**Hand-over after the visit: welding robot cell with positioner**

The customer makes industrial fan rotors and still welds them by hand. They want a robot arm and a two-station positioner, so that one rotor is loaded while another is welded. We expect to sell 40 cells a year.

- Work: rotors up to 1,600 mm across, 500 kg a station with fixture. The centre of gravity lies up to 150 mm off centre and 200 mm above the table.
- Loading is by overhead crane. Table face no higher than 800 mm.
- Rotors up to 1,400 mm must turn right over, and the largest must tilt 45 degrees either way. Stations change places within 8 s.
- The arm carries 8 kg on an ISO 9409-1-50 flange, and brings the wire back to a seam within 0.1 mm.
- Two shifts, 500 A at the arc, with spatter, fume and glare.
- Space: 7 x 6 m of concrete floor and 3 m of height. Cell mass up to 4 t.
- Guarding: no gap of 180 mm or more that a body could pass (ISO 13857). The barrier beside the loader takes a 500 N push at its outer edge, 1.1 m up. No direct arc light on the loader.
- Supply is three-phase 400 V. Controller and weld source stand in their own cabinets outside.
- The customer's extraction contractor supplies the roof with its hood, and the front wall with its interlocked door.
- Build cost: aim for 150,000 euros without those cabinets.

We build our own arms. As in any firm of our trade, the shop prints, welds, turns, folds, mills and laser-cuts. Suppliers offer forging, extrusion, gear cutting, moulding, die, investment and sand casting, spinning, grinding and every kind of bought drive.

## Design

**What the rotor asks of the positioner**

A loaded station weighs 4,900 N at the table. With the centre of gravity 150 mm off centre, the turn axis needs 4,900 x 0.15 = 735 N m when the table stands on edge. The loader and the arc work at the same time, so the barrier between them must move with the stations or open and close at every change.

**One index axis, not two fixed tables**

Two fixed tables with the arm between them would change over fastest. But both would stand under the contractor's roof, where the crane can't reach. A horizontal index axis loses on height: two 1,600 mm rotors side by side sweep at least 3.2 m, and the hall gives 3 m.

I choose a vertical index axis with a table 1,515 mm to each side. The outer table stands in the open hall. A partition turns with the stations and closes the booth each time. A rotor sweeps 1,515 + 800 = 2,315 mm, and the opening's edge is at 2,335 mm.

**Why the tilt arms are cranked**

A table face on the tilt axis may stand 800 mm up at most. That is 700 mm above the 100 mm floor beam, so a 1,400 mm rotor would touch the beam on its way over. A cranked arm puts the axis at 900 mm and the table at 700 mm. Work up to 1,540 mm across and 400 mm high then tilts all round: its edge runs at a radius of sqrt(770² + 200²) = 796 mm, 4 mm above the beam. The 1,600 mm rotor stops at 60 degrees, where its edge hangs 800 x sin 60° + 200 x cos 60° = 793 mm below the axis.

**Positioner drives**

- Tilt: a flat load, with its centre of gravity close to the table, has the longest lever: sqrt(150² + 200²) = 250 mm, or 1,225 N m. I allow 500 kg of ironwork hanging 0.45 m below the axis, another 2,200 N m. The reducer is rated for 4,000 N m.
- Index: two loads, both 150 mm outward, give 2 x 500 x 1.665² = 2,800 kg m², and I allow as much again for the structure and the rotors' own inertia. Reaching 35 degrees/s in 1 s takes about 3,400 N m of 4,000. Half a turn lasts about 6 s.
- Turn: 735 N m against 1,200.

The cost aim decides the drive range. Index and both tilts use one size of hollow cycloidal reducer. The turns share theirs with the arm's first two axes. All seven take the same 3 kW, 12 N m motor, so we buy 280 a year of one type. Through 426:1 that motor gives 5,100 N m before losses, so the reducer sets the limit.

**An arm light enough for its shoulder**

The arm stands 1,629 mm from the inner table's centre. With the shoulder 160 mm out and the forearm set 150 mm off the elbow, a link of 980 mm and a forearm of 860 mm take the wrist centre to 2,013 mm, past the table's middle, and the turning table brings the rest of each seam.

Stretched level, with estimated masses, the shoulder holds 9.81 x (35 x 0.49 + 36 x 1.05 + 6 x 1.15 + 13 x 1.75 + 8 x 2.1) = 995 N m of 1,200. The link is a hollow A356 casting. In iron with the same walls it would weigh over twice as much. Even 35 kg more would add 35 x 0.49 x 9.81 = 170 N m, most of the 205 in hand. Base and column stay in ductile iron, since the shoulder doesn't lift them.

By the same masses the elbow holds about 220 N m of 490. Bend and roll hold 8 x 9.81 x 0.25 = 20 N m of 44. The flange axis, with the tool 0.1 m off its axis, needs 8 N m of 21.

Three motors at the wrist would be simple, but 6.3 kg there adds about 60 N m at elbow and shoulder, and puts them beside the arc. They sit behind the elbow instead. Two belts and a coupling drive three shafts, one inside the other. Strain wave units, a third belt and mitre gears in sealed oil baths finish the drive.

**Keeping 500 A out of the bearings**

The fixture plate is bare aluminium. Current passes through it and the steel face plate to a copper slip ring. Three brushes of 24 x 36 mm carry 500 / (3 x 8.64) = 19 A/cm². A 5 mm laminate disc and bushes insulate the table hub from its reducer. Motor leads and weld return pass through 56 mm bores in the hollow axes, clear of spatter.

**Barrier and booth**

The partition's lower edge must pass over the arm's foot, so it lies 345 mm up, 30 mm above that foot and 10 mm above its bolt heads. Fixed kick plates 170 mm high leave a slot of 175 mm. An adjustable valance closes most of the top to 9 mm; it stops 755 mm short of the partition's near end.

Sheet alone would flap, so two 60 x 40 x 3 box arms back each wing. If the upper arm takes the whole push, it sees 500 x 1,810 / 8,460 = 107 MPa and its end gives 19 mm.

Walls are folded 2 mm panels in floor rails, held at the top by box-section steelwork. Scanners and stop buttons stand on both sides of the opening.

**How 40 a year gets made**

Dies don't pay at 40 to 80 pieces. Cranks, spacers, turn housings, base and column are sand-cast iron with milled seats; the arm's castings beyond the shoulder are A356. All need draft and machining stock, and most have cored rooms.

The positioner's housing is bent and welded plate, stress-relieved before its three reducer seats are cut. Two bulkheads tie its long walls. Brackets, lids and panels are laser-cut. Spur gears are turned and hobbed; shafts are turned or sawn, with ground seats. The resolver box and belt cover are printed in nylon.

Motors, reducers, bearings, belts, torch, wire feeder, laser, torch cleaner and safety devices are bought.

**Building and servicing it**

Floor beams and pedestal are anchored first. The index unit arrives with its reducer and base fitted. Tilt units, cranks, spacers and turn units follow, then tables and partition. Arm base and column are joined on the bench. The wrist is built outward along its shafts, and walls come last.

Reducers that hang output-down drain through hoses to taps. Each axis has a mastering notch. Vented lids open the housing.

**Check against the brief**

- Work size: met for a 1,600 mm rotor centred on the table; it clears the opening by only 20 mm.
- 500 kg: met for drive torque. Each loaded index anchor sees 4,900 x 1.415 / (2 x 0.465) = 7.5 kN, before own weight. The reducers' bearing moments are to be tested; the load alone puts about 7 kN m on a tilt unit.
- Table height: met, 700 mm.
- Tilt: met; a 1,400 mm rotor up to 400 mm high turns right over, 72 mm above the beam, and the largest tilts 60 degrees.
- Changeover: about 6 s by calculation; to be tested.
- 8 kg and flange: met for static torque.
- 0.1 mm return: to be tested.
- Two shifts at 500 A: brush wear, heating and spatter on the slip ring to be tested; fume is left to the contractor's hood.
- Floor: met, about 6.1 x 5.4 m.
- Height: walls met, 2.37 m. The arm stretched upright would pass the roof, so the controller must limit it.
- Mass: roughly 2.2 t for the positioner, 0.4 for arm and pedestal, 0.7 for partition and walls and 0.3 for the rest, so 3.6 t of 4. That is too close for an estimate; to be summed from the model, then weighed.
- Body gap: met under the partition, 175 mm, but an uneven floor can use up the 5 mm in hand. Before the first run, shims under the kick plates must bring the slot back to 175 mm wherever the floor dips. Missed at the near top corner: 285 mm wide and 270 mm high, it stays open until the contractor's front wall or the near-post sheet named below is in.
- Push: the arms hold it at 107 MPa, but pushed one way their bolted feet could see 247 MPa, past S235's yield; to be tested. Before release, the feet must grow from 10 to 15 mm, which brings them to 247 x (10 / 15)² = 110 MPa, with screws 5 mm longer.
- Arc light: missed. The 175 mm slot under the partition can let it through. So can the near top corner, where the headers end 285 mm short of the partition's edge, until the contractor's front wall closes it. The near header's cable slot, 140 x 230 mm, is open too. The other gaps, 9 to 12 mm above and 25 mm at the sides, are to be tested. Before release, a sheet welded to the near post, cut out round the block that bears the lintel, must fill those 285 mm, a plate notched for the cables must cover the slot in the header, and strips of welding curtain must close the slot and the gaps at both ends of the kick plates, and be tested for snagging on the arm's foot and the step cover. The model doesn't have these changes yet: it still has the 10 mm partition feet with their shorter screws, and lacks the kick-plate shims, the near-post sheet, the cable slot's plate and the curtain strips.
- 400 V supply: met; all 11 servo motors are 400 V types.
- Contractor's work: the roof and front are left open for it; the joints are still to be agreed.
- Cost: not costed; parts and labour must be priced against the 150,000 euros before release. Shared drives, sand castings and folded sheet serve it.

The cell may index only with the tables level and the arm parked. The turn motors then pass 23 mm above the kick plates. I accept that interlock for the low table.

design.py (build123d, millimetres) builds the pieces and their assembly, and ends with product, the parts list, where each made piece names the folder of its shop programs. Part 1 of 6:

FILE: design.py
"""Arc welding cell: a six-axis arm, a five-axis positioner with two stations, floor frame, stands and walls."""

import math
from bisect import bisect
from collections import defaultdict
from contextlib import contextmanager
from functools import cache, partial
from itertools import accumulate
from types import SimpleNamespace as Sizes

from build123d import *


X, Y, Z, ORIGIN = Vector(1, 0, 0), Vector(0, 1, 0), Vector(0, 0, 1), (0, 0, 0)
CENTRE = ((0, 0),)

# Shop sizes
DRAFT, STOCK, LEAD_IN, PLAY, PRESS = 1.2, 3, 0.5, 0.04, 0.03
SPIGOT_PLAY, BOND, SHAFT_BOND = 0.14, 0.03, 0.05  # the last two: play of seats that take retaining compound
CORD, HEAVY_CORD, SQUEEZED = 2.5, 5, 0.8  # O-rings, and the share of their cord that is left
EDGE_BREAK = 0.3  # on every cut blank, and drawn on the panels
SLOPE = math.tan(math.radians(DRAFT))
PITCH = {3: 0.5, 4: 0.7, 5: 0.8, 6: 1, 8: 1.25, 10: 1.5, 12: 1.75, 16: 2, 20: 2.5}
CLEAR = {3: 3.4, 4: 4.5, 5: 5.5, 6: 6.6, 8: 9, 10: 11, 12: 13.5, 16: 17.5, 20: 22}
CAP_HEAD = {4: (7, 3), 5: (8.5, 4), 6: (10, 5), 8: (13, 6), 10: (16, 8), 12: (18, 10), 16: (24, 14), 20: (30, 17)}  # ISO 4762: head, key
BUTTON_HEAD = {5: (9.5, 2.75, 3), 6: (10.5, 3.3, 4), 8: (14, 4.4, 5)}  # ISO 7380: head, height, key
KEY = {8: (3, 5.4), 10: (3, 6.4), 14: (5, 9.3), 19: (6, 12.3), 20: (3, 11.4), 24: (8, 15.3), 28: (8, 17.3), 30: (3, 16.4), 80: (10, 43.3)}  # shaft: keyway's width, its floor from the axis
KEYWAY_PLAY = 0.1  # in a pressed hub, which can't turn to find its key
WRIST_KEY = Sizes(w=3, length=8, seat=1.8)  # DIN 6885 A
WASHERS = {5: (10, 5.3, 1), 10: (20, 10.5, 2), 12: (24, 13, 2.5)}  # ISO 7089, 300 HV
DIAMOND_PINS = {4: (12, 7), 6: (12, 7), 10: (30, 16), 12: (30, 16)}  # d: length, shank
DIAMOND_PRESS = 0.02  # shank p6 in a hole H7 (ISO 286)
DIAMOND_HEAD = Sizes(play=0.02, land=0.25, waist=0.75, lead_in=0.1)  # the last three as shares of d
TOOLING_D = 7  # holes that hold a casting on the mill's table

# The arm's axes; ranges and pose in the controller's degrees
ARM_AT = (-530, 1540, 290)
A2_OUT, A2_UP, LINK, A4_UP, FOREARM, HAND = 160, 520, 980, 150, 860, 153
POSE = {"A1": -162, "A2": -94, "A3": 96.5, "A4": 41, "A5": 88, "A6": -14}
RANGE = {"A1": (-185, 185), "A2": (-185, 65), "A3": (-138, 175), "A4": (-350, 350), "A5": (-130, 130), "A6": (-350, 350)}

# The positioner's axes
INDEX_X, TILT_Z, TABLE_Z, POSITIONER_RANGE = 1515, 900, 700, (-185, 185)

# Servo motors with the usual 130, 110 and 60 flanges
BIG_MOTOR = dict(side=130, length=240, pilot=110, pcd=145, screw=8, shaft=24, reach=50, flange=12, plug=23)
MID_MOTOR = dict(side=110, length=205, pilot=95, pcd=130, screw=8, shaft=19, reach=50, flange=12, plug=23)
SMALL_MOTOR = dict(side=60, length=170, pilot=50, pcd=70, screw=4, shaft=14, reach=30, flange=5, plug=17)
MOTORS = {"Main": Sizes(**BIG_MOTOR), "Elbow": Sizes(**MID_MOTOR), "Wrist": Sizes(**SMALL_MOTOR)}

# Reducers: z = 0 is the case's seat and the output faces +z
REDUCERS = {
    "Heavy": Sizes(d=510, flange=48, pcd=474, n=16, screw=16, bolt=65, pilot=300, body=444, height=130, out=440, journal=380, out_pcd=300, out_n=8, out_screw=16, shaft=80),
    "Main": Sizes(d=250, flange=20, pcd=228, n=8, screw=10, bolt=35, pilot=200, body=208, height=75, out=170, journal=170, out_pcd=130, out_n=8, out_screw=12, shaft=80),
    "Elbow": Sizes(d=160, flange=20, pcd=142, n=8, screw=8, bolt=35, pilot=120, body=126, height=75, out=100, journal=100, out_pcd=74, out_n=8, out_screw=10, shaft=28),
    "Roll": Sizes(d=112, flange=10, pcd=103, n=8, screw=4, bolt=20, pilot=86, body=95, height=42, out=76, out_pcd=50, out_n=8, out_screw=6, shaft=30),
    "Wrist": Sizes(d=92, flange=10, pcd=83, n=6, screw=4, bolt=20, pilot=72, body=74, height=38, out=56, out_pcd=42, out_n=6, out_screw=5, shaft=25),
    "Hand": Sizes(d=82, flange=10, pcd=73, n=6, screw=4, bolt=20, pilot=62, body=64, height=38, out=48, out_pcd=21, out_n=6, out_screw=4, shaft=15),
}
OUTPUT_PIN = Sizes(length=30, depth=16)  # the pin between a reducer's output and the link arm, as thick as the screws
DRAIN = Sizes(recess=16, depth=5, nipple=40, hose=8)  # the M10 x 1 oil port in a hollow reducer's output

# Mastering: at an axis' zero, the sprung pin of its cartridge drops into a reamed notch. Each wrist axis has two notches, which a two-pin gauge enters together
NOTCH = Sizes(d=5, depth=5, pillar=32, probe=5)
GAUGE_BRACKET = Sizes(t=5, w=24, foot=50, screws=((26, 0), (41, 0)), short=26, long=140)

# Spur stages ahead of the cycloidal reducers, measured back from the reducer's seat
STAGES = {"Main": Sizes(module=2, pinion=24, wheel=86, room=184, nest=58), "Elbow": Sizes(module=1.5, pinion=26, wheel=42, room=84, nest=48)}
GEAR_BACK, GEAR_WIDTH, ROOM_DEPTH, ROOM_BACK, MOTOR_BACK, BACKLASH = 52, 20, 58, 70, 82, 0.15
MOTOR_PILOT, REDUCER_PILOT = 3, 10
SLEEVE = Sizes(d=62, bore=56, start=-73, end=71, seat=18)
ANVIL_WAY = Sizes(bore=2, seat={80: 85, 28: 35}, wall=3, cap=8)  # through a carrier to its input shaft's end: so much wider than the shaft, and the seat of its sleeve or cap
SEAL = Sizes(d=80, width=7)  # DIN 3760, 62 x 80 x 7
MOTOR_ANGLE = {"A1": 230, "A2": 220, "A3": 0, "turn": 135}  # where each motor lies round its reducer's seat

# Base, column and link arm
BASE = Sizes(foot=400, foot_h=25, bolts=330, flats=390, wall=10, deck=20, box_back=255, box_w=250, box_h=205, window=(170, 116), window_z=112, pins=((120, 180), (120, -180)))
CONNECTOR_PLATE = Sizes(w=214, h=154, t=8, screws=(194, 134), motor=(-40, 0), data=(45, 20), earth=(35, -30), drain=(68, -35), clamp=32, pillar=60)
CONNECTOR = Sizes(flange=(43, 140, 5), hood=(43, 120, 8), housing=28, cut_out=(35, 108), screws=(32, 130))  # size 24 B of EN 175301-801
A1_SEAT, SHOULDER_SEAT = 305, -37
COLUMN = Sizes(d=410, rim=(238, 280), hub=280, head=280, shroud=-100, box_x=-182, box_z=298, plug=(0, 86), drain=(10, -90), gauge=(-40, -166))
COLUMN_NECK = ((60, 262), (183, 258), (268, 440), (160, 500), (60, 450))
LINK_ARM = Sizes(inner=-108, parting=-150, outer=-200, deck=-132, wall=12, hubs=(250, 180), mouths=(176, 112), covers=(222, 154), tooling=((0, 19), (0, -19)))
LINK_ROWS = ((40, -112, 80, -196, -111, 6), (140, -124, 54, -196, -110, 6), (300, -115, 34, -196, -110, 6), (480, -104, 22, -195, -110, 6),
             (700, -94, 25, -193, -110, 6), (850, -84, 46, -193, -110, 6), (945, -76, 64, -193, -111, 6))  # along, back, front, outer, inner, fullness
RESOLVER_BOX = Sizes(w=64, length=166, h=80, wall=3, end=10, board=(50, 132), board_holes=(40, 122), board_z=12, screws=((0, 30), (0, -30)))

# Arm housing and forearm, along x from the A3 axis
ARM = Sizes(w=202, back=-10, front=335, hub=184, bulkhead=72, pads=(80, 235), pad_z=226, motor_pitch=70, flange=14, pcd=104,
            belt_room=(186, 70, 24), rib=97, clamp=(270, 84), bosses=((236, 122), (273, 122)), boss_y=71, tooling=((0, 20), (0, -20)))
ARM_ROWS = ((-20, 52, 104, 6), (50, 54, 104, 6), (130, 60, 89, 4), (220, 66, 73, 2.8), (290, 68, 68, 2), (345, 68, 68, 2))  # x, half height, half width, fullness
ARM_ROOM = ((86, 47, 86, 5), (130, 51, 78, 4), (220, 57, 63, 2.8), (275, 58, 59, 2.2))
ARM_NECK = ((-4, 60), (-4, 130), (196, 130), (196, 80), (176, 40, 16), (60, 0))
ARM_NECK_ROOM = ((96, 32, 8), (168, 56, 8), (182, 84, 8), (182, 125), (85, 125), (85, 101, 4), (36, 101, 6), (36, 85, 6), (66, 64, 8), (96, 64, 6))
ROLL_SEAT, ROLL_D, WRIST_FLANGE = 470, (136, 125), 135
ROLL_NOTCHES = Sizes(n=12, d=16, pcd=132, depth=5)
WRIST = Sizes(flange=124, pcd=109, waist=100, bore=76, spigot=84, neck=72, barrel=96, seat=-36, shoulder=48, room=27, cap=54, cap_x=44, bearing_x=-38)
SWING = Sizes(cross=80, seat=103, nose=84, cheek=(49, 80), floor=59, drive=(-70, -88), pivot_r=47, tip_r=31, bridge=(84, 25, 30), bearings=(30, 49), pulley=60)
COVER_SCREWS = ((-27, 27), (-27, -27), (16, 36), (16, -36), (103, 16), (103, -16))
BRIDGE_SCREWS = ((SWING.bridge[0], 15), (SWING.bridge[0], -15))
FLANGE = Sizes(d=63, pcd=50, pilot=31.5)  # ISO 9409-1-50-4-M6

# The wrist's shafts, belts and mitre gears
BELT = Sizes(pitch=5, width=9, back=1.6, cord=0.57, groove=1.52, depth=2.16, flank=8, tip=0.5)  # HTD 5M, ISO 13050
BELTS = {"Roll": 270, "Bend": 240, "Cheek": 265}
PULLEY = Sizes(width=10, flange=5, flange_t=2)
PULLEYS = {"Motor": Sizes(teeth=20, bore=14, hub=26, length=23), "Roll": Sizes(teeth=32, bore=30, hub=44, length=30),
           "Bend": Sizes(teeth=20, bore=20, hub=30, length=14), "Cheek": Sizes(teeth=20, bore=10, hub=20, length=16)}
BEND_BELT_X, ROLL_BELT_X, COUPLING_X, STEADY_X = -9, 4, (-47, -15), (-8, 272, 552)
MOTOR_PLATE = Sizes(t=6, inner=37, outer=31, h=102, travel=3, screws=((-29, 43), (-29, -43), (11, 43)))
BELL = Sizes(w=60, h=100, length=49, bore=40, screws=(40, 86), pins=((11, 43), (-11, -43)), access=11)
TENSIONER = Sizes(d=28, at=(40, 17.3), throw=2, height=12, room=34)
MITRES = {"Large": Sizes(module=1.5, teeth=32, bore=20, hub=30, front=20.5, back=36), "Small": Sizes(module=1, teeth=24, bore=8, hub=16, front=9.5, back=19.5)}
BEARINGS = {"MR128": (8, 12, 3.5), "688": (8, 16, 5), "6001": (12, 28, 8), "6904": (20, 37, 9), "6806": (30, 42, 7), "6808": (40, 52, 7)}
WRIST_SEALS = {"Flange": (8, 14, 4), "Cross": (15, 28, 7), "Bend": (20, 30, 5)}  # DIN 3760
BATH_RING = Sizes(cord=1, groove=1.4, bores={"Wrist": 74, "Hand": 64})  # the O-ring under each strain wave unit that closes an oil bath

# Welding gear
MOUNT = Sizes(d=92, length=46, screws=(72, 20))
TORCH = Sizes(d=36, at=(74, 18, 78), lean=42, length=380, tail=70, laser_at=80)
CLAMP = Sizes(back=32, nose=38, w=52, t=20, screws=((14, 0), (-14, 0)), pinch=28)
FEEDER = Sizes(x=165, length=250, w=160, h=204, feet=(270, 110))

# Positioner, outward from the index axis
INDEX_BASE = Sizes(foot=500, foot_h=28, anchors=430, d=476, wall=16)
HOUSING = Sizes(w=450, length=980, corner=60, wall=12, floor=326, floor_t=40, facing=2, top=1285, lid=3, port=400)
PAD = Sizes(flats=586, corner=160, t=17)  # let into the housing's wall, and faced after welding
BULKHEAD = Sizes(y=212, top=1230, window=(220, 240, 50), window_z=600)
RING = Sizes(d=610, t=19, grind=0.5, pcd=570, n=16, pins=((272, 0), (-272, 0)))
CUP = Sizes(d=360, flange=16, pcd=336, n=6, body=308, room=280, plugs=((-60, 85), (-60, -85)))
VENTS = Sizes(columns=(43, 115), first=100, pitch=22, count=12, length=57, width=13)
LID_SCREWS = ((183, -382), (183, 0), (183, 382))
CRANK = Sizes(back=375, front=605, end=900, w=480, top=1140, deck=580, bottom=300, heel=(537, 470), bevel=(80, 100), wall=13, mouth=360, cover=420, cover_pcd=390)
SPACER = Sizes(length=225, w=470, flange=28, recess=62, deck=14)
JOINT_Z, JOINT_BOLTS = 445, tuple((y, z) for y in (-205, 205) for z in (-90, 0, 90))
JOINT_PINS = ((-120, 0), (120, 0))
POT = Sizes(d=404, bottom=320, top=575, seat=515, neck=300, neck_top=545, flange=30, wall=12, brush=150, brushes=(0, 40, -40), port=-270)
HUB = Sizes(d=240, bore=90, pcd=208, n=6, insulation=5)
FACE_PLATE = Sizes(d=340, t=30, bore=115, spigot=180)
SLIP_RING = Sizes(t=6, pcd=258, n=6)
PLATE = Sizes(side=900, t=30, corner=50, slots=(270, 395, 520), slot=(104, 14), pcd=316, screws=(45, 90, 135, 225, 270, 315), dowels=((147, 0), (-147, 0)), stops=(435, 435, 560, 560),
              taps=((0, 115), (0, -115), (203, 0), (-203, 0), (248, 0)))
PARTITION = Sizes(bottom=345, top=2000, t=2, fold=40, gap=4, inner=766, outer=1050, edge_gap=25, screws_z=(565, 725, 885, 1045, 1205), angle_z=(545, 885, 1225), seam_z=(400, 1400, 1900), filler=1520)
STAY = Sizes(w=60, h=40, wall=3, z=(620, 1150), foot=(120, 130, 6), foot_t=10, foot_x=102, screws=(90, 94))  # the arms behind the partition's wings
PANEL_START = HOUSING.length / 2 + PARTITION.gap
OPENING = PANEL_START + PARTITION.inner + PARTITION.outer + PARTITION.edge_gap  # from the index axis to each side of the loading opening, through which a rotor of 1600 swings
KICK_PLATE = Sizes(start=330, length=1950, h=170, foot=60, t=4, anchors=4)  # under each wing of the partition

# Walls; a place on one is (y or x along it, height)
LEFT_WALL, BACK_WALL, RIGHT_WALL, WALL_H, WALL_T, WALL_FOLD, WALL_START, SILL = -2020, 2800, INDEX_X - 15, 2370, 2, 25, -745, 4
LEFT_ROW = {"First wall panel": 600, "Entry panel": 600, "Lamp panel": 600, "Wide wall panel": 600, "Hose panel": 600, "Last wall panel": 520}
BACK_ROW = {"Corner panel": 600, "Camera panel": 520, "Wall panel": 520, "Service panel": 630, "Narrow wall panel": 370, "Window panel": 550, "End panel": 370}
HEADER = Sizes(z=PARTITION.top + 12, lengths={"Near header": 1500, "Middle header": 1650, "Far header": 1650}, lamp=(115, 2220), camera=(1700, 2130),
               slot=(-1020, 2215), slot_size=(140, 230, 10), earth=((-1115, 2340), (-925, 2340), (-300, 2300)))
VALANCE = Sizes(start=-1555, length=1280, count=3, h=82, z=2050, slot=(55, 6, 3), pitch=575)
WALL_SCREWS_Z, PANEL_INSET, WINDOW = (400, 1900), 100, Sizes(w=460, h=520, z=1620)
RAIL = Sizes(z=2240, w=30, h=60, start=-1980, end=1460, screws=(-1940, -1460, -950, -435, 75, 590, 1105, 1420), branch=-248, branch_screws=(1495, 2020), cover_screws=((0, 0), (0, -48)))
FLOOR_RAIL = Sizes(back=60, lip=16, short=45, screw_z=40)
FRAME = Sizes(post=60, beam=100, wall=5, off=38, foot=200, foot_off=60, posts={"left": (-705, 2735), "right": (OPENING + 60,)})  # the booth's steelwork, outside the walls
NEAR_POST = Sizes(w=80, h=40, wall=5, y=-OPENING - 20, knee=1975, radius=120, lean=35, arm=380, block=70, block_at=335, lintel=150 - OPENING)
CONTROL_PANEL = Sizes(wall="right", start=-OPENING - 240, end=-OPENING - 5, low=200, high=1290)
ENTRY = Sizes(w=550, h=115, y=160, stop=(383, 1200), eye=(25, 1825), earth=(-105, 170))
HOSE_CLIPS = {(210, 945): 0, (210, 1980): 0, (586, 2160): 90, (1842, 2220): 90}  # place: turn from upright
SUPPLY = Sizes(at=(155, 480), size=(540, 300, 10), depth=220, screws=(400, 200))  # on the wall's outside
LAMP_AT, DOME_AT, BACK_EARTH = (250, 2235), (-975, 2145), (-1900, 2150)
LOADING = Sizes(stop=(OPENING + 185, 1200), scanner=(OPENING + 155, 300))  # on each side of the loading opening
# Screws for the shop's own gear on the left wall's outside: groups of (places along, heights)
WALL_STUDS = (((-245, -25), (1442, 1658)), ((168, 752), (1342, 1918)), ((153, 743), (1022, 1188)), ((358, 488, 618), (745, 892)), ((173,), (792, 853)), ((-440, -368), (753, 817)),
              ((-255, -223), (852,)), ((-343, -297), (625,)), ((-430,), (203, 273, 1022)), ((-415, -358), (100, 135)), ((-596,), (100, 135)), ((1836, 2366), (1218,)), ((1338,), (1188,)), ((1925,), (1022,)))

# Floor frame and stands
BEAM = Sizes(w=200, h=100, wall=5, splice=10, cross_x=-690, duct_y=1320, duct_end=-1490, hatch=32, port=50, earth=(86, 18))
STEP = Sizes(x=(745, 1215), y=(-180, 370), h=240, foot=40, t=4)
PEDESTAL = Sizes(foot=560, foot_t=20, d=510, wall=8, top=530, top_t=23, facing=2)  # the arm's bolts end inside the tube, clear of its weld
CLEANER = Sizes(at=(-1595, 1075), foot=250, post=80, h=770, strut=290, reamer=(25, 140))
GAUGE = Sizes(at=(-1360, 1120), foot=160, post=50, h=1080, pins=((-100, 0), (38, 0)), shelf=(-90, 105, 150, 115))  # shelf: left, right, reach, height
SPOOL = Sizes(at=(-585, 2440), post=80, h=1035, z=873, reach=140, d=340, w=140)
STAND_FOOT_T, LAMP_LENGTH, LAMP_SCREWS = 12, 1500, ((-600, 0), (600, 0))
LAMP_SLOT = (12, CLEAR[6], CLEAR[6] / 2)  # for each lamp's second screw

# Cables
POWER_D, SMALL_D, SIGNAL_D, DATA_D, TRUNK_D, LINK_TRUNK_D, RETURN_D, EARTH_D = 9, 6, 5, 8, 22, 16, 20, 8
LINK_CABLES = ((LINK_TRUNK_D, 5), (DATA_D, -10))  # d, and place beside the joint's axis
ELBOW_PILLAR = 110

# Sizes that follow
CARRIER_LEDGE = SLEEVE.end - SLEEVE.seat
A1_OUTPUT = A1_SEAT - REDUCERS["Main"].height
INDEX_OUTPUT = HOUSING.floor - REDUCERS["Heavy"].height
FLOOR_BOTTOM = HOUSING.floor - HOUSING.facing
FLOOR_TOP = FLOOR_BOTTOM + HOUSING.floor_t
TILT_SEAT = HOUSING.w / 2 - HOUSING.wall + PAD.t + RING.t
CUP_SPIGOT = RING.t - REDUCER_PILOT - SQUEEZED * HEAVY_CORD
TILT_OUTPUT = TILT_SEAT + REDUCERS["Heavy"].height
TURN_OUTPUT = POT.seat + REDUCERS["Main"].height
POT_FLANGE = CRANK.end + SPACER.length - INDEX_X
FACE_PLATE_Z = TABLE_Z - PLATE.t - FACE_PLATE.t
HUB_H = FACE_PLATE_Z - TURN_OUTPUT - HUB.insulation
ROLL_OUTPUT = ROLL_SEAT + REDUCERS["Roll"].height
TUBE_END = FOREARM - WRIST_FLANGE
FLANGE_T = HAND - SWING.seat - REDUCERS["Hand"].height
SHAFTS = {"Roll": (30, 22, ROLL_BELT_X + PULLEY.width + 1, ROLL_SEAT + 20), "Bend": (20, 14, BEND_BELT_X + PULLEY.width - PULLEYS["Bend"].length, FOREARM - MITRES["Large"].front),
          "Flange": (8, 0, COUPLING_X[1] - 12, FOREARM - MITRES["Small"].front)}  # d, bore, from, to
SHAFT_KEYS = {"Roll": (10,), "Bend": (7, -10.5), "Flange": (5, -5)}  # from the rear end, or back from the front end
BEAMS = {"Long beam": (BEAM.w, BEAM.splice - LEFT_WALL - WALL_FOLD), "Short beam": (BEAM.w, INDEX_X - INDEX_BASE.foot / 2 - 2 - BEAM.splice),
         "Cross beam": (BEAM.w, ARM_AT[1] - PEDESTAL.foot / 2 - BEAM.w / 2), "Duct": (BEAM.h, ARM_AT[0] - PEDESTAL.foot / 2 - BEAM.duct_end)}  # width, length


# ---------------------------------------------------------------- sketches and plain features

def face(origin, normal):
    """The plane through a point that looks along a normal."""
    return Plane(origin, x_dir=Y if abs(normal.X) > 0.9 else X, z_dir=normal)


def level(z):
    return Plane.XY.offset(z)


def moved(plane, x=0, y=0, z=0, flip=False):
    return Plane(plane.from_local_coords((x, y, z)), plane.x_dir, -plane.z_dir if flip else plane.z_dir)


def polar(r, angle):
    return r * math.cos(math.radians(angle)), r * math.sin(math.radians(angle))


def ring(pcd, n):
    return [polar(pcd / 2, 360 * (k + 0.5) / n) for k in range(n)]


def corners(w, h=None):
    return [(i * w / 2, j * (h or w) / 2) for i in (-1, 1) for j in (-1, 1)]


def pilot_bore(d):
    """The bore for a bought unit's pilot, whose size is given."""
    return round(1.0003 * d, 2)


def polygon(plane, points):
    """A sketch through (x, y) or (x, y, corner radius)."""
    with BuildSketch(plane) as sketch:
        Polygon(*[point[:2] for point in points], align=None)
        for x, y, *radius in points:
            if radius:
                fillet(sketch.vertices().sort_by_distance((x, y, 0))[0], radius[0])
    return sketch.sketch


def shape(plane, size, at=CENTRE):
    """A sketch of circles (a diameter) or of rectangles (width, height and perhaps a corner radius)."""
    with BuildSketch(plane) as sketch, Locations(*at):
        if not isinstance(size, tuple):
            Circle(size / 2)
        elif len(size) == 2:
            Rectangle(*size)
        elif 2 * size[2] == size[1]:
            SlotOverall(*size[:2])
        else:
            RectangleRounded(*size)
    return sketch.sketch


def link_outline(plane, r0, r1, length):
    """Two circles on the x axis and their tangents."""
    angle = math.degrees(math.acos((r0 - r1) / length))
    (x0, y0), (x1, y1) = polar(r0, angle), polar(r1, angle)
    with BuildSketch(plane) as sketch:
        with BuildLine():
            ThreePointArc((x0, y0), (-r0, 0), (x0, -y0))
            Line((x0, -y0), (length + x1, -y1))
            ThreePointArc((length + x1, -y1), (length + r1, 0), (length + x1, y1))
            Line((length + x1, y1), (x0, y0))
        make_face()
    return sketch.sketch


def prism(plane, size, height, at=CENTRE, mode=Mode.ADD, taper=0):
    extrude(shape(plane, size, at), height, taper=taper, mode=mode)


def hollow(plane, size, height, at=CENTRE):
    prism(plane, size, height, at, Mode.SUBTRACT)


def spun(plane, points, mode=Mode.ADD):
    """Revolves (radius, height) points about the plane's normal."""
    revolve(polygon(Plane(plane.origin, plane.x_dir, -plane.y_dir), points), Axis(plane.origin, plane.z_dir), mode=mode)


def sleeve(plane, d, bore, start, end, mode=Mode.ADD):
    spun(plane, [(bore / 2, start), (d / 2, start), (d / 2, end), (bore / 2, end)], mode)


def drum(plane, d, below, above, edges=(3, 3)):
    """A round boss with draft to both sides of the parting plane."""
    spun(plane, [(0, -below), (d / 2 - below * SLOPE, -below, edges[0]), (d / 2, 0), (d / 2 - above * SLOPE, above, edges[1]), (0, above)])


def drafted(sketch, ahead, behind, edge=0):
    """A sketch on the parting plane, drawn out with draft along its normal and against it."""
    parting = Plane(sketch.face())
    for height, mirrored in ((ahead, False), (behind, True)):
        with BuildPart(mode=Mode.PRIVATE) as half:
            extrude(sketch.face(), height, taper=DRAFT)
            if edge:
                fillet(half.faces().sort_by(Axis(ORIGIN, parting.z_dir))[-1].edges(), edge)
        add(half.part.mirror(parting) if mirrored else half.part)


def ridged(plane, start, end, reach=200):
    """Trims the part to start..end along the plane's x, with draft to both sides of its x axis."""
    lean = reach * SLOPE
    outline = [(start, 0), (start + lean, -reach), (end - lean, -reach), (end, 0), (end - lean, reach), (start + lean, reach)]
    extrude(polygon(plane, outline), 2 * reach, both=True, mode=Mode.INTERSECT)


def lying_boss(plane, d, start, end):
    """A round boss along the plane's x; the parting runs through its axis, and its ends have draft along the plane's y."""
    with BuildPart(mode=Mode.PRIVATE) as boss:
        sleeve(Plane(plane.origin, plane.z_dir, plane.x_dir), d, 0, start - 1, end + 1)
        ridged(plane, start, end, d)
    add(boss.part)


def section(x, y0, y1, z0, z1, n, mid):
    """A full oval across x, widest at the height mid, whose halves lean in by the draft."""
    y, half, edges = (y0 + y1) / 2, (y1 - y0) / 2, []
    for high in (z1 - mid, z0 - mid):
        lean = 1.5 * SLOPE * abs(high)
        turns = [k * math.pi / 400 for k in range(401)]
        rise = [abs(math.sin(t)) ** (2 / n) if 0 < k < 400 else 0 for k, t in enumerate(turns)]
        fine = [Vector(x, y + (half - lean * r) * math.copysign(abs(math.cos(t)) ** (2 / n), math.cos(t)), mid + high * r) for t, r in zip(turns, rise)]
        run = [0, *accumulate((b - a).length for a, b in zip(fine, fine[1:]))]
        spots = [(bisect(run, s := run[-1] * k / 12) - 1, s) for k in range(1, 12)]
        points = [fine[0], *(fine[i] + (fine[i + 1] - fine[i]) * ((s - run[i]) / (run[i + 1] - run[i])) for i, s in spots), fine[-1]]
        ways = [Vector(0, -lean, way * high).normalized() * (run[-1] / 12) for way in (1, -1)]
        edges.append(Edge.make_spline(points, ways, parameters=list(range(13)), scale=False))
    return Wire(edges)


def flowing(plane, rows, mid, count=16):
    """Lofts rows (x, y0, y1, z0, z1, fullness) along the plane's x, through even steps that never overshoot them."""
    rates = [[(v - u) / (b[0] - a[0]) for u, v in zip(a, b)] for a, b in zip(rows, rows[1:])]
    slopes = [rates[0], *([2 * p * q / (p + q) if p * q > 0 else 0 for p, q in zip(a, b)] for a, b in zip(rates, rates[1:])), rates[-1]]
    wires = []
    for i in range(count):
        x = rows[0][0] + (rows[-1][0] - rows[0][0]) * i / (count - 1)
        k = min(bisect([row[0] for row in rows], x), len(rows) - 1) - 1
        h = rows[k + 1][0] - rows[k][0]
        t = (x - rows[k][0]) / h
        row = [(1 + 2 * t) * (1 - t) ** 2 * a + t * (1 - t) ** 2 * h * p + t * t * (3 - 2 * t) * b + t * t * (t - 1) * h * q
               for a, b, p, q in zip(rows[k], rows[k + 1], slopes[k], slopes[k + 1])]
        wires.append(plane * section(*row, mid))
    add(Solid.make_loft(wires))


# ---------------------------------------------------------------- machined features
# Each cuts the part and enters itself in the piece's list of features, from which the shop's programs take their sizes.

def note(part, kind, **sizes):
    vars(part).setdefault("features", []).append(Sizes(kind=kind, **sizes))


def finished(part):
    piece = part.part
    piece.features = vars(part).get("features", [])
    return piece


def faced(part, plane, size, stock=7):
    """An open face: the stock above the plane comes off."""
    hollow(plane, size, stock)
    note(part, "face", plane=plane, size=size, stock=stock)


def pocket(part, plane, size, depth, at=CENTRE, cored=0, island=0, fit=False):
    """A pocket, round a cored hole or a standing spigot. A fit has a lead-in."""
    for x, y in at:
        mouth = moved(plane, x, y)
        if island:
            sleeve(mouth, size, island, -depth, 0, Mode.SUBTRACT)
        elif fit:
            spun(mouth, [(0, -depth), (size / 2, -depth), (size / 2, -LEAD_IN), (size / 2 + LEAD_IN, 0), (0, 0)], Mode.SUBTRACT)
        else:
            hollow(mouth, size, -depth)
        note(part, "pocket", plane=mouth, size=size, depth=depth, cored=cored, island=island, fit=fit)


def edges_broken(part, plane):
    """A chamfer round a flat side and each of its openings."""
    side = part.faces().sort_by(Axis(ORIGIN, plane.z_dir))[-1]
    note(part, "edges", plane=plane, outline=side.outer_wire(), openings=side.inner_wires())
    chamfer(side.edges(), LEAD_IN)


def keyseat(part, d, z):
    """For a wrist key, on the +x side of a shaft along z."""
    k = WRIST_KEY
    pocket(part, key_face(d, z), (k.length, k.w, k.w / 2), k.seat)


def key_face(d, z):
    return Plane((d / 2, 0, z), x_dir=Z, z_dir=X)


def spot_faced(part, plane, size, at=CENTRE, cored=0, stock=STOCK + 1):
    pocket(part, moved(plane, z=stock), size, stock, at, cored)


def spigot(part, plane, d, height, land):
    """A pilot that stands on a machined land, with a lead-in."""
    top = moved(plane, z=height)
    faced(part, top, land)
    pocket(part, top, land, height, island=d)
    spun(top, [(d / 2 - LEAD_IN, 0), (d / 2, -LEAD_IN), (d / 2, 0)], Mode.SUBTRACT)


def drilled(part, plane, d, depth, at=CENTRE, kind="drill", pointed=0):
    """Holes of a kind: drill, ream, counterbore, tooling or sink; pointed is the drill whose point shows."""
    hollow(plane, d, -depth, at)
    for x, y in at if pointed else []:
        spun(moved(plane, x, y, -depth), [(0, 0), (pointed / 2, 0), (0, -0.3 * pointed)], Mode.SUBTRACT)
    note(part, kind, plane=plane, d=d, depth=depth, at=at)


def notch(part, plane):
    drilled(part, plane, NOTCH.d, NOTCH.depth, kind="ream")


def tapped(part, plane, m, depth, at=CENTRE, through=False, pitch=None):
    pitch = pitch or PITCH[m]
    hollow(plane, m, -depth, at)
    if not through:
        hollow(plane, round(m - pitch, 1), -depth - 3 * pitch, at)
    note(part, "tap", plane=plane, d=m, depth=depth, at=at, through=through, pitch=pitch, male=False)


def threaded(part, plane, m, length, at=CENTRE, pitch=None):
    """An outside thread on a bought part, from the plane back."""
    prism(plane, m, -length, at)
    note(part, "tap", plane=plane, d=m, depth=length, at=at, pitch=pitch or PITCH[m], male=True)


def turned(part, outside, inside=()):
    """A round piece along z from steps (d, from, to), or (d, from, to, d at its end) for a cone. Standing corners have a lead-in."""
    def contour(steps, way):
        points = []
        for k, (d, start, end, *cone) in enumerate(steps):
            r0, r1 = d / 2, (cone[0] if cone else d) / 2
            first = k == 0 or way * (d - steps[k - 1][0]) > 2 * LEAD_IN
            last = k == len(steps) - 1 or way * (2 * r1 - steps[k + 1][0]) > 2 * LEAD_IN
            points += [(r0 - way * LEAD_IN, start), (r0, start + LEAD_IN)] if first else [(r0, start)]
            points += [(r1, end - LEAD_IN), (r1 - way * LEAD_IN, end)] if last else [(r1, end)]
        return points
    outer, inner = contour(outside, 1), contour(inside, -1)
    spun(Plane.XY, outer + (inner or [(0, outer[0][1]), (0, outer[-1][1])])[::-1])
    note(part, "turn", outer=outer, inner=inner)


def toothed(part, module, teeth, start, end):
    """Cuts involute teeth of 20 degrees; one stands on +x."""
    pitch_r, alpha = module * teeth / 2, math.radians(20)
    base, root, tip = pitch_r * math.cos(alpha), pitch_r - 1.25 * module, pitch_r + 1.2 * module

    def flank(r, side):
        roll = math.acos(min(base / r, 1))
        half = (module * math.pi / 2 - BACKLASH) / (2 * pitch_r) + math.tan(alpha) - alpha - math.tan(roll) + roll
        return polar(r, side * (180 / teeth - math.degrees(half)))
    foot = max(base, root)
    with BuildSketch() as gap:
        with BuildLine():
            for side in (1, -1):
                ThreePointArc(*(flank(r, side) for r in (foot, (foot + tip) / 2, tip)))
                if foot > root:
                    Line(flank(root, side), flank(foot, side))
            for r in (root, tip):
                Line(flank(r, 1), flank(r, -1))
        make_face()
    with BuildSketch(level(start)) as gaps, PolarLocations(0, teeth, 180 / teeth):
        add(gap.sketch)
    extrude(gaps.sketch, end - start, dir=Z, mode=Mode.SUBTRACT)
    note(part, "teeth", module=module, teeth=teeth, start=start, end=end)


def pulley_d(teeth):
    return teeth * BELT.pitch / math.pi - 2 * BELT.cord


def grooved(part, teeth):
    """Cuts a toothed belt's round grooves, with rounded tips between them, from z = 0 up to the flange."""
    b, r, flank = BELT, pulley_d(teeth) / 2, math.radians(BELT.flank)
    apex = r - b.depth + b.groove - b.groove / math.sin(flank)
    mouth = (r + 1 - apex) * math.tan(flank)
    groove = polygon(Plane.XY, [(apex, 0, b.groove), (r + 1, -mouth), (r + 1, mouth)])
    with BuildSketch() as rim:
        Circle(r)
        with PolarLocations(0, teeth, 180 / teeth):
            add(groove, mode=Mode.SUBTRACT)
        fillet(rim.vertices().filter_by(lambda v: abs(v.Y) > 0.1 and math.hypot(v.X, v.Y) > r - 0.01), b.tip)
    extrude(shape(Plane.XY, 2 * r + 2) - rim.sketch, PULLEY.width, dir=Z, mode=Mode.SUBTRACT)
    note(part, "grooves", plane=face(ORIGIN, -Z), wire=rim.sketch.face().outer_wire(), depth=PULLEY.width)


def ground(part, d, start, end, inside=False):
    """A seat that is ground to its size last."""
    note(part, "grind", d=d, start=start, end=end, inside=inside)


def ground_flat(part, plane, d):
    """A face that is ground last."""
    hollow(plane, d + 2, 1)
    note(part, "flat", plane=plane)


def keyway(part, bore, length, play=0):
    width, floor = KEY[bore][0] + play, KEY[bore][1]
    hollow(Plane.XY, (floor, width), length, [(floor / 2, 0)])
    note(part, "keyway", width=width, floor=floor, length=length)


def key(shaft, start, end):
    """A DIN 6885 key in a bought shaft."""
    width, floor = KEY[shaft]
    prism(level(start), (5, width - PLAY), end - start, [(floor - 2.7, 0)])


def plate(part, sketch, t):
    """A flat blank on z = 0."""
    extrude(sketch, t, dir=Z)
    note(part, "sheet", t=t, path=None)


def folded(part, path, t, length, radius=None):
    """Sheet whose middle follows a path of corners in the xy plane, from z = 0 to its length."""
    radius = radius or t
    with BuildSketch() as strip:
        with BuildLine():
            FilletPolyline(*path, radius=radius + t / 2)
        trace(line_width=t)
    extrude(strip.sketch, length, dir=Z)
    note(part, "sheet", t=t, path=path, radius=radius)


def cut_out(part):
    """The laser's work ends here: what follows is drilled or milled."""
    note(part, "blank", solid=part.part)


def sawn(part, length, **stock):
    """A length of bar, tube or box section along z."""
    size = stock.get("d") or (stock["w"], stock["h"], stock["r"])
    prism(Plane.XY, size, length)
    if wall := stock.get("wall"):
        hollow(Plane.XY, (size[0] - 2 * wall, size[1] - 2 * wall, size[2] - wall) if isinstance(size, tuple) else size - 2 * wall, length)
    note(part, "saw", length=length, section=stock)


def cast(mould):
    """Starts a piece from its pattern, less its cores."""
    pattern, cores = mould
    add(pattern)
    add(cores, mode=Mode.SUBTRACT)


def resting_flat(plane, size):
    """A cover core that forms a flat without draft, on which the casting stands on the mill."""
    prism(plane, size, 30)


def centre_distance(stage):
    return STAGES[stage].module * (STAGES[stage].pinion + STAGES[stage].wheel) / 2


def motor_face(seat, stage, angle, square=0):
    """Where a spur stage's motor is screwed on; it looks away from the reducer."""
    plane = moved(seat, *polar(centre_distance(stage), angle), -MOTOR_BACK, flip=True)
    return Plane(plane.location * Rot(0, 0, -square))


def gear_core(seat, stage, reach, wide=0):
    """The cored room for a reducer and its wheel, with its print; it may widen behind the threads."""
    shroud, room = REDUCERS[stage].d / 2 + 3, STAGES[stage].room / 2
    behind = [(wide, -ROOM_DEPTH, 8), (wide, -30, 8), (room, -30, 3)] if wide else [(room, -ROOM_DEPTH, 3)]
    spun(seat, [(0, -ROOM_DEPTH), *behind, (room, STOCK), (shroud, STOCK), (shroud, reach), (0, reach)])


def motor_seat(part, plane, stage):
    motor, depth = MOTORS[stage], MOTOR_PILOT + SQUEEZED * CORD
    pocket(part, plane, pilot_bore(motor.pilot), depth, fit=True)
    pocket(part, moved(plane, z=-depth), STAGES[stage].nest, motor.reach + 3 - depth)
    tapped(part, plane, motor.screw, 16, ring(motor.pcd, 4))


def seal_seat(part, seat, through=30):
    floor = moved(seat, z=-ROOM_DEPTH)
    pocket(part, floor, SEAL.d, SEAL.width, fit=True)
    pocket(part, moved(floor, z=-SEAL.width), SLEEVE.d + 1.5, through - SEAL.width)


def reducer_seat(part, seat, stage):
    unit = REDUCERS[stage]
    spot_faced(part, seat, unit.d + 2, cored=STAGES[stage].room)
    pocket(part, seat, pilot_bore(unit.pilot), REDUCER_PILOT + SQUEEZED * CORD, cored=STAGES[stage].room, fit=True)
    tapped(part, seat, unit.screw, 18, ring(unit.pcd, unit.n))


def output_seat(part, plane, size, deck, cored=0, depth=4):
    """The recess and holes for a reducer's output, whose face lies on the plane."""
    unit = REDUCERS[size]
    pocket(part, moved(plane, z=depth), pilot_bore(unit.out), depth, cored=cored, fit=True)
    drilled(part, plane, CLEAR[unit.out_screw], deck, ring(unit.out_pcd, unit.out_n))


# ---------------------------------------------------------------- the arm

A1_FACE, A2_FACE, A3_FACE = face((0, 0, A1_SEAT), -Z), face((A2_OUT, SHOULDER_SEAT, A2_UP), -Y), face((0, SHOULDER_SEAT, 0), -Y)
SIDE = face(ORIGIN, -Y)  # x forward, y up: the parting of column, arm housing, crank and spacer
CONNECTOR_FACE = face((BASE.window_z * SLOPE - BASE.box_back, 0, BASE.window_z - STOCK), Vector(-1, 0, SLOPE).normalized())
CLAMP_PILLARS = [(x - math.copysign(CONNECTOR_PLATE.clamp, x), y) for x, y in (CONNECTOR_PLATE.motor, CONNECTOR_PLATE.data)]
HEAD_FACE = moved(A2_FACE, *COLUMN.plug, -ROOM_BACK, flip=True)
HEAD_DRAIN_FACE = moved(A2_FACE, *COLUMN.drain, 1 - ROOM_BACK, flip=True)  # beside the A2 motor
ELBOW_PLUG_FACE = moved(A3_FACE, -32, 0, -ROOM_BACK, flip=True)
COLUMN_SPLITTER, ARM_SPLITTER = face((-92, -52, A1_SEAT + ROOM_BACK - 1), Z), face((160, -42, 56), -Y)
COLUMN_PLUG_FACE = face((-38, -62, A1_SEAT + ROOM_BACK + 1), Z)
COLUMN_EARTH = face((0, COLUMN.d / 2 - 3, COLUMN.rim[1] - 15), Y)
GAUGE_FACE = face((*COLUMN.gauge, COLUMN.rim[1] + 2), Z)
NOTCH_FACE = face((*COLUMN.gauge, A1_OUTPUT + 2), Z)
A2_GAUGE = Plane((A2_OUT, COLUMN.shroud + 3, A2_UP + COLUMN.head / 2 - 3), x_dir=Y, z_dir=Z)  # a gauge bracket's heel; its foot lies along x
A3_GAUGE = Plane((0, COLUMN.shroud + 3, -ARM.rib), x_dir=Y, z_dir=-Z)
ELBOW_CLAMP_FACE = moved(SIDE, *ARM.clamp, 42)
HEAD_PLUG_FACES = [face(way * (WRIST.barrel / 2 - 2), way) for way in (Z, -Z)]
SWING_PLUG_FACE = face((SWING.cross, 0, 26), Z)
ARM_FLATS = [face(Vector(45, 0, A4_UP) + way * ARM.w / 2, way) for way in (Y, -Y)]
TENSIONER_SCREW = (TENSIONER.at[0] + TENSIONER.throw, TENSIONER.at[1])
LINK_HUBS = list(zip((0, LINK), ("Main", "Elbow"), LINK_ARM.hubs, LINK_ARM.mouths, LINK_ARM.covers))
HOSE_FACE = face((-20, LINK_ARM.outer + 9, 735), -Y)
FEEDER_SCREWS = [(x, y) for x in ARM.pads for y in (-22, 22)]
WRIST_MOTORS = {"A4": (ARM.back - MOTOR_PLATE.t, ARM.motor_pitch - 0.7), "A5": (ARM.back - MOTOR_PLATE.t, -ARM.motor_pitch), "A6": (ARM.back - BELL.length, 0)}  # x, y, with the belts taut


def along(x, way=X):
    """A plane across the forearm."""
    return face((x, 0, A4_UP), way)


def octagon(flats, radius):
    return [(*point, radius) for point in ring(flats / math.cos(math.pi / 8), 8)]


@cache
def base_mould():
    bottom, top, inner = level(-STOCK), A1_OUTPUT + 2, BASE.flats - 2 * BASE.wall
    with BuildPart() as pattern:
        extrude(polygon(bottom, octagon(BASE.flats, 90)), top + STOCK, taper=DRAFT)
        fillet(pattern.edges().group_by(Axis.Z)[-1], 12)
        prism(bottom, (150, BASE.box_w, 14), BASE.box_h, [(75 - BASE.box_back, 0)], taper=DRAFT)
        prism(bottom, (BASE.foot, BASE.foot, 30), BASE.foot_h + STOCK + 2, taper=DRAFT)
        prism(level(top), 200, 2 + STOCK, taper=10)
    with BuildPart() as core:
        extrude(polygon(level(-40), octagon(inner + 2, 80)), 40 + top - 12, taper=DRAFT)
        fillet(core.edges().group_by(Axis.Z)[-1], 6)
        hollow(level(top), 190, -2 - BASE.deck - STOCK)
        prism(moved(CONNECTOR_FACE, z=40), (*BASE.window, 15), -170)
        prism(level(-40), (120, BASE.box_w - 2 * BASE.wall, 8), BASE.box_h + 26, [(77 - BASE.box_back, 0)], taper=DRAFT)
        prism(level(top - 40), 60, 80)
    return pattern.part, core.part


@cache
def make_base():
    with BuildPart() as p:
        cast(base_mould())
        drilled(p, level(A1_OUTPUT + 2), TOOLING_D, 14, ring(300, 4), "tooling")
        faced(p, face((-25, 0, 0), -Z), (BASE.foot + 70, BASE.foot + 10), STOCK + 1)
        spot_faced(p, face((0, 0, A1_OUTPUT - BASE.deck), -Z), 160, cored=60)
        spot_faced(p, level(A1_OUTPUT + 4), 204, cored=60)
        output_seat(p, level(A1_OUTPUT), "Main", BASE.deck, cored=60)
        spot_faced(p, level(BASE.foot_h), 44, corners(BASE.bolts))
        drilled(p, level(BASE.foot_h), CLEAR[20], BASE.foot_h, corners(BASE.bolts))
        drilled(p, face(ORIGIN, -Z), 12, 16, BASE.pins, "ream")
        tapped(p, CONNECTOR_FACE, 6, 12, corners(*CONNECTOR_PLATE.screws))
        drilled(p, level(A1_OUTPUT), DRAIN.recess, BASE.deck, [(REDUCERS["Main"].out_pcd / 2, 0)])
        tapped(p, NOTCH_FACE, 8, 12, through=True)
    return finished(p)


@cache
def make_connector_plate():
    c = CONNECTOR_PLATE
    with BuildPart() as p:
        plate(p, shape(Plane.XY, (c.w, c.h, 8)), c.t)
        hollow(Plane.XY, CLEAR[6], c.t, corners(*c.screws))
        hollow(Plane.XY, (*CONNECTOR.cut_out, 2), c.t, [c.motor])
        cut_out(p)
        tapped(p, level(c.t), 4, c.t, [(c.motor[0] + x, c.motor[1] + y) for x, y in corners(*CONNECTOR.screws)], through=True)
        tapped(p, level(c.t), 10, c.t, [c.drain], through=True, pitch=1)
        tapped(p, level(c.t), 20, c.t, [c.data], through=True, pitch=1)
        tapped(p, level(c.t), 8, c.t, [c.earth, *CLAMP_PILLARS], through=True)
    return finished(p)


@cache
def column_mould():
    r, hub, (low, high), top = COLUMN.d / 2, COLUMN.hub / 2, COLUMN.rim, A1_SEAT + ROOM_BACK
    upright, lying = motor_face(A1_FACE, "Main", MOTOR_ANGLE["A1"]).origin, motor_face(A2_FACE, "Main", MOTOR_ANGLE["A2"]).origin
    pad = MOTORS["Main"].side + 6
    with BuildPart() as pattern:
        spun(Plane.XY, [(0, low - 7), (r, low + 4, 4), (r, high, 8), (hub + 4, high + 16, 14), (hub, top, 12), (0, top + 7)])
        drum(face((A2_OUT, 0, A2_UP), Y), COLUMN.head, -COLUMN.shroud, SHOULDER_SEAT + ROOM_BACK, (3, 16))
        drafted(polygon(SIDE, COLUMN_NECK), 44, 24, 16)
        drafted(shape(SIDE, (pad, pad - 4, 14), [(lying.X, lying.Z + 1)]), 22, lying.Y + STOCK)
        drafted(shape(SIDE, (pad + 2, 72, 10), [(upright.X, upright.Z - 30)]), 10, upright.Y + pad / 2)
        drafted(shape(SIDE, (66, 36, 6), [(COLUMN.box_x + 18, COLUMN.box_z - 14)]), 46, 46)
        spun(moved(A2_FACE, z=-ROOM_BACK, flip=True), [(104, 1), (110, -3, 6), (116, 1)], Mode.SUBTRACT)
        drafted(shape(SIDE, (pad - 2, pad - 6, 14), [(lying.X, lying.Z + 1)]), 5, lying.Y)
    with BuildPart() as cores:
        gear_core(A1_FACE, "Main", 130)
        spun(Plane.XY, [(0, low - 40), (r - 10, low - 40), (r - 10, high - 11, 6), (120, high + 4), (0, high + 4)])
        gear_core(A2_FACE, "Main", 120, 122)
        resting_flat(face((A2_OUT, -35, A2_UP + COLUMN.head / 2 - 3), Z), (90, 170))
        for way in (Y, -Y):
            resting_flat(face(way * (r - 3) + Z * (low + high) / 2, way), (110, 80))
    return pattern.part, cores.part


@cache
def make_column():
    with BuildPart() as p:
        cast(column_mould())
        drilled(p, level(COLUMN.rim[1] + 10), TOOLING_D, 52, [polar(182, a) for a in (20, 28, 235, 323)], "tooling")
        for way in (Y, -Y):
            drilled(p, face(way * COLUMN.d / 2 + Z * (COLUMN.rim[0] + 13), way), TOOLING_D, 14, [(x, 0) for x in (-24, -8, 8, 24)], "tooling")
        drilled(p, HEAD_FACE, TOOLING_D, 16, kind="tooling")
        for axis, seat in (("A1", A1_FACE), ("A2", A2_FACE)):
            reducer_seat(p, seat, "Main")
            pad = motor_face(seat, "Main", MOTOR_ANGLE[axis])
            spot_faced(p, pad, (142, 138, 11), stock=9)
            motor_seat(p, pad, "Main")
        seal_seat(p, A1_FACE, 40)
        spot_faced(p, face((COLUMN.box_x, 0, COLUMN.box_z), Z), (RESOLVER_BOX.w + 4, 124, 11), stock=6)
        tapped(p, face((COLUMN.box_x, 0, COLUMN.box_z), Z), 6, 12, RESOLVER_BOX.screws)
        spot_faced(p, COLUMN_SPLITTER, 64, stock=7)
        tapped(p, COLUMN_SPLITTER, 8, 10)
        tapped(p, HEAD_FACE, 18, 12, through=True, pitch=1.5)
        spot_faced(p, HEAD_DRAIN_FACE, 24)
        tapped(p, HEAD_DRAIN_FACE, 10, 11, through=True, pitch=1)
        spot_faced(p, COLUMN_PLUG_FACE, 24, stock=6)
        tapped(p, COLUMN_PLUG_FACE, 10, 13, through=True, pitch=1)
        spot_faced(p, GAUGE_FACE, 24, stock=13)
        tapped(p, GAUGE_FACE, 10, 13, through=True, pitch=1)
        tapped(p, A2_GAUGE, 6, 10, GAUGE_BRACKET.screws, through=True)
        tapped(p, COLUMN_EARTH, 5, 10, through=True)
    return finished(p)


@cache
def link_mould():
    a, lengthwise = LINK_ARM, Plane(ORIGIN, x_dir=Z, z_dir=Y)
    with BuildPart() as pattern:
        flowing(lengthwise, LINK_ROWS, a.parting)
        for z, _, d, _, _ in LINK_HUBS:
            drum(face((0, a.parting, z), Y), d, a.parting - a.outer + STOCK, a.inner - a.parting + STOCK, (12, 8))
    with BuildPart() as core:
        flowing(lengthwise, [(z, x0 + a.wall, x1 - a.wall, y0 + a.wall, y1 - a.wall, 4) for z, x0, x1, y0, y1, _ in LINK_ROWS], a.parting)
        for z, _, d, mouth, _ in LINK_HUBS:
            hollow(face((0, a.deck - STOCK - 1, z), Y), d - 10, 40)
            prism(face((0, a.deck - STOCK, z), -Y), mouth, 110)
    return pattern.part, core.part


@cache
def make_link_arm():
    a = LINK_ARM
    with BuildPart() as p:
        cast(link_mould())
        for z, size, d, mouth, cover in LINK_HUBS:
            output = SHOULDER_SEAT - REDUCERS[size].height
            sunk_tooling(p, face((0, output, z), Y), a.tooling, output - a.deck + STOCK + 1)
            drilled(p, face((0, a.deck - 8, z), -Y), 16, 14, a.tooling, "sink", 16)
            faced(p, face((0, a.inner, z), Y), d + 4)
            faced(p, face((0, a.outer, z), -Y), d + 4)
            spot_faced(p, face((0, a.deck, z), -Y), mouth - 14)
            output_seat(p, face((0, output, z), Y), size, output - a.deck)
            drilled(p, face((0, output, z), Y), REDUCERS[size].out_screw, OUTPUT_PIN.depth, [(-REDUCERS[size].out_pcd / 2, 0)], "ream")
            tapped(p, face((0, a.outer, z), -Y), 5, 12, ring(cover - 20, 4))
        for z in (A2_GAUGE.origin.Z - A2_UP + GAUGE_BRACKET.short, LINK - ARM.rib - GAUGE_BRACKET.short):
            drilled(p, face((0, a.inner - 1, z), Y), NOTCH.d, NOTCH.depth + 1, kind="ream")
        spot_faced(p, HOSE_FACE, 34)
        tapped(p, HOSE_FACE, 10, 12, through=True)
    return finished(p)


@cache
def make_link_cover(d):
    """Closes a hub of the link arm; the harness passes on the joint's axis."""
    with BuildPart() as p:
        plate(p, shape(Plane.XY, d), 3)
        hollow(Plane.XY, 50, 3)
        hollow(Plane.XY, CLEAR[5], 3, ring(d - 20, 4))
    return finished(p)


@cache
def arm_mould():
    lengthwise, pad = Plane((0, 0, A4_UP), x_dir=X, z_dir=Y), motor_face(A3_FACE, "Elbow", MOTOR_ANGLE["A3"]).origin
    with BuildPart() as pattern:
        flowing(lengthwise, [(x, -h, h, -w, w, n) for x, h, w, n in ARM_ROWS], 0)
        ridged(Plane.XY, ARM.back - 5, ARM.front + 4)
        drum(face(ORIGIN, Y), ARM.hub, -COLUMN.shroud, SHOULDER_SEAT + ROOM_BACK, (3, 14))
        drafted(polygon(SIDE, ARM_NECK), 44, 26, 8)
        drafted(shape(SIDE, (116, 116, 14), [(pad.X, pad.Z)]), 20, pad.Y + STOCK)
        for x in ARM.pads:
            drafted(shape(SIDE, (28, 36, 5), [(x, ARM.pad_z - 15)]), 36, 36)
        drafted(shape(SIDE, (34, 14, 4), [(0, 4 - ARM.rib)]), -COLUMN.shroud - 1, 8)
        drafted(shape(SIDE, 24, [ARM.clamp]), 44, 8)
        for boss in ARM.bosses:
            drafted(shape(SIDE, 22, [boss]), 8, ARM.boss_y)
    with BuildPart() as cores:
        flowing(lengthwise, [(x, -h, h, -w, w, n) for x, h, w, n in ARM_ROOM], 0, 8)
        prism(along(ARM.bulkhead - STOCK, -X), ARM.belt_room, 130)
        prism(along(0), 36, 100)
        prism(along(260), 50, 130)
        extrude(polygon(moved(SIDE, z=-12), ARM_NECK_ROOM), 36, dir=-Y)
        gear_core(A3_FACE, "Elbow", 110, 78)
        for flat in ARM_FLATS:
            resting_flat(flat, (130, 90))
        resting_flat(moved(A3_GAUGE, 50), (130, 60))
    return pattern.part, cores.part

@cache
def make_arm_housing():
    _, bearing, width = BEARINGS["6806"]
    with BuildPart() as p:
        cast(arm_mould())
        for flat in ARM_FLATS:
            drilled(p, flat, TOOLING_D, 14, ARM.tooling, "tooling")
        reducer_seat(p, A3_FACE, "Elbow")
        pad = motor_face(A3_FACE, "Elbow", MOTOR_ANGLE["A3"])
        spot_faced(p, pad, (122, 122, 11))
        motor_seat(p, pad, "Elbow")
        for boss, d in ((ARM_SPLITTER, 18), (ELBOW_CLAMP_FACE, 26)):
            spot_faced(p, boss, d)
            tapped(p, boss, 8, 10)
        tapped(p, moved(SIDE, z=-ARM.boss_y, flip=True), 6, 8, [(x, -z) for x, z in ARM.bosses])
        tapped(p, A3_GAUGE, 6, 15, GAUGE_BRACKET.screws, through=True)
        tapped(p, ELBOW_PLUG_FACE, 10, 12, through=True, pitch=1)
        for way in (Y, -Y):
            pocket(p, face(Vector(ARM.front - ARM.flange - 17, 0, A4_UP) + way * 66, way), (34, 50, 6), 38, [(0, 51), (0, -51)])
            for x in ARM.pads:
                pocket(p, face(Vector(x, 0, ARM.pad_z + 13) + way * 37, way), (56, 26, 11), 38)
        faced(p, along(ARM.front), ROLL_D[0] + 12)
        pocket(p, along(ARM.front), WRIST.spigot, 5, cored=50, fit=True)
        tapped(p, along(ARM.front), 8, ARM.flange, ring(ARM.pcd, 4), through=True)
        pocket(p, along(ARM.back - 9, -X), (216, 112, 14), 9)
        spot_faced(p, along(ARM.bulkhead, -X), 50, cored=36)
        pocket(p, along(ARM.bulkhead, -X), bearing + BOND, width, cored=36, fit=True)
        tapped(p, along(ARM.back, -X), 5, 13, corners(*BELL.screws) + [(side * (ARM.motor_pitch + y), -z) for side in (1, -1) for y, z in MOTOR_PLATE.screws])
        drilled(p, along(ARM.back, -X), 4, 7, BELL.pins, "ream")
        tapped(p, level(ARM.pad_z), 6, 12, FEEDER_SCREWS)
    return finished(p)


@cache
def make_motor_plate():
    """Carries the A4 or the A5 motor, and slides on its slots to tension the belt."""
    motor, m = MOTORS["Wrist"], MOTOR_PLATE
    with BuildPart() as p:
        plate(p, polygon(Plane.XY, [(-m.inner, -m.h / 2, 2), (m.outer, -m.h / 2, 20), (m.outer, m.h / 2, 14), (-m.inner, m.h / 2, 2)]), m.t)
        hollow(Plane.XY, motor.pilot + 0.3, m.t)
        hollow(Plane.XY, (CLEAR[5] + 4 * m.travel, CLEAR[5], CLEAR[5] / 2), m.t, [(x - m.travel, y) for x, y in m.screws[:2]])
        hollow(Plane.XY, (CLEAR[5] + 2 * m.travel, CLEAR[5], CLEAR[5] / 2), m.t, m.screws[2:])
        cut_out(p)
        tapped(p, level(m.t), motor.screw, m.t, ring(motor.pcd, 4), through=True)
    return finished(p)


BELL_ACCESS = face((0, -BELL.h / 2, 1 + BELL.access), -Y)


@cache
def make_motor_bell():
    """Sets the A6 motor back behind its coupling. With it off, both belts lie open to the hand."""
    motor, b, foot, top = MOTORS["Wrist"], BELL, face((0, 0, 1), -Z), level(1 + BELL.length)
    with BuildPart() as p:
        sawn(p, b.length + 2, type="rect", w=b.w, h=b.h, r=1)
        for end in (foot, top):
            faced(p, end, (b.w + 2, b.h + 2), 1)
        pocket(p, foot, b.bore, b.length - 4)
        pocket(p, top, motor.pilot, 5, fit=True)
        tapped(p, top, motor.screw, 9, ring(motor.pcd, 4))
        drilled(p, top, CLEAR[5], b.length, corners(*b.screws))
        drilled(p, foot, 4.03, 7, [(x, -y) for x, y in b.pins], "ream")
        tapped(p, BELL_ACCESS, 10, (b.h - b.bore) / 2 + 1, through=True)
    return finished(p)


@cache
def make_roll_housing():
    unit, length, n = REDUCERS["Roll"], ROLL_SEAT - ARM.front, ROLL_NOTCHES
    with BuildPart() as p:
        turned(p, [(WRIST.spigot - SPIGOT_PLAY, -4, 0), (ROLL_D[0], 0, length, ROLL_D[1])], [(72, -4, length - 6), (unit.pilot, length - 6, length)])
        drilled(p, level(length), 14, length - 12, ring(ARM.pcd, 4), "counterbore")
        pocket(p, level(length).rotated((0, 0, 180 / n.n)), n.d, n.depth, ring(n.pcd, n.n))
        drilled(p, face(ORIGIN, -Z), CLEAR[8], 12, ring(ARM.pcd, 4))
        tapped(p, level(length), unit.screw, 11.5, ring(unit.pcd, unit.n))
        notch(p, face((0, ROLL_D[1] / 2 + 1, length - 18), Y))
    return finished(p)


@cache
def wrist_tube_mould():
    axis, r, flange, start, end = face(ORIGIN, X), ROLL_D[1] / 2, WRIST.flange / 2, ROLL_SEAT + 2, TUBE_END
    with BuildPart() as pattern:
        spun(axis, [(0, start - 6), (r, start - 2), (r, start + 40, 200), (WRIST.waist / 2, end - 62, 60), (flange, end - 20, 25), (flange, end + 6), (0, end + 10)])
    with BuildPart() as core:
        bore, deck = WRIST.bore / 2, ROLL_OUTPUT + 12 + STOCK
        spun(axis, [(0, start - 40), (50, start - 40), (50, ROLL_OUTPUT - 6, 3), (13, ROLL_OUTPUT - 6), (13, deck), (52, deck, 6), (42, end - 65), (bore, end - 40), (bore, end + 45), (0, end + 45)])
    return pattern.part, core.part
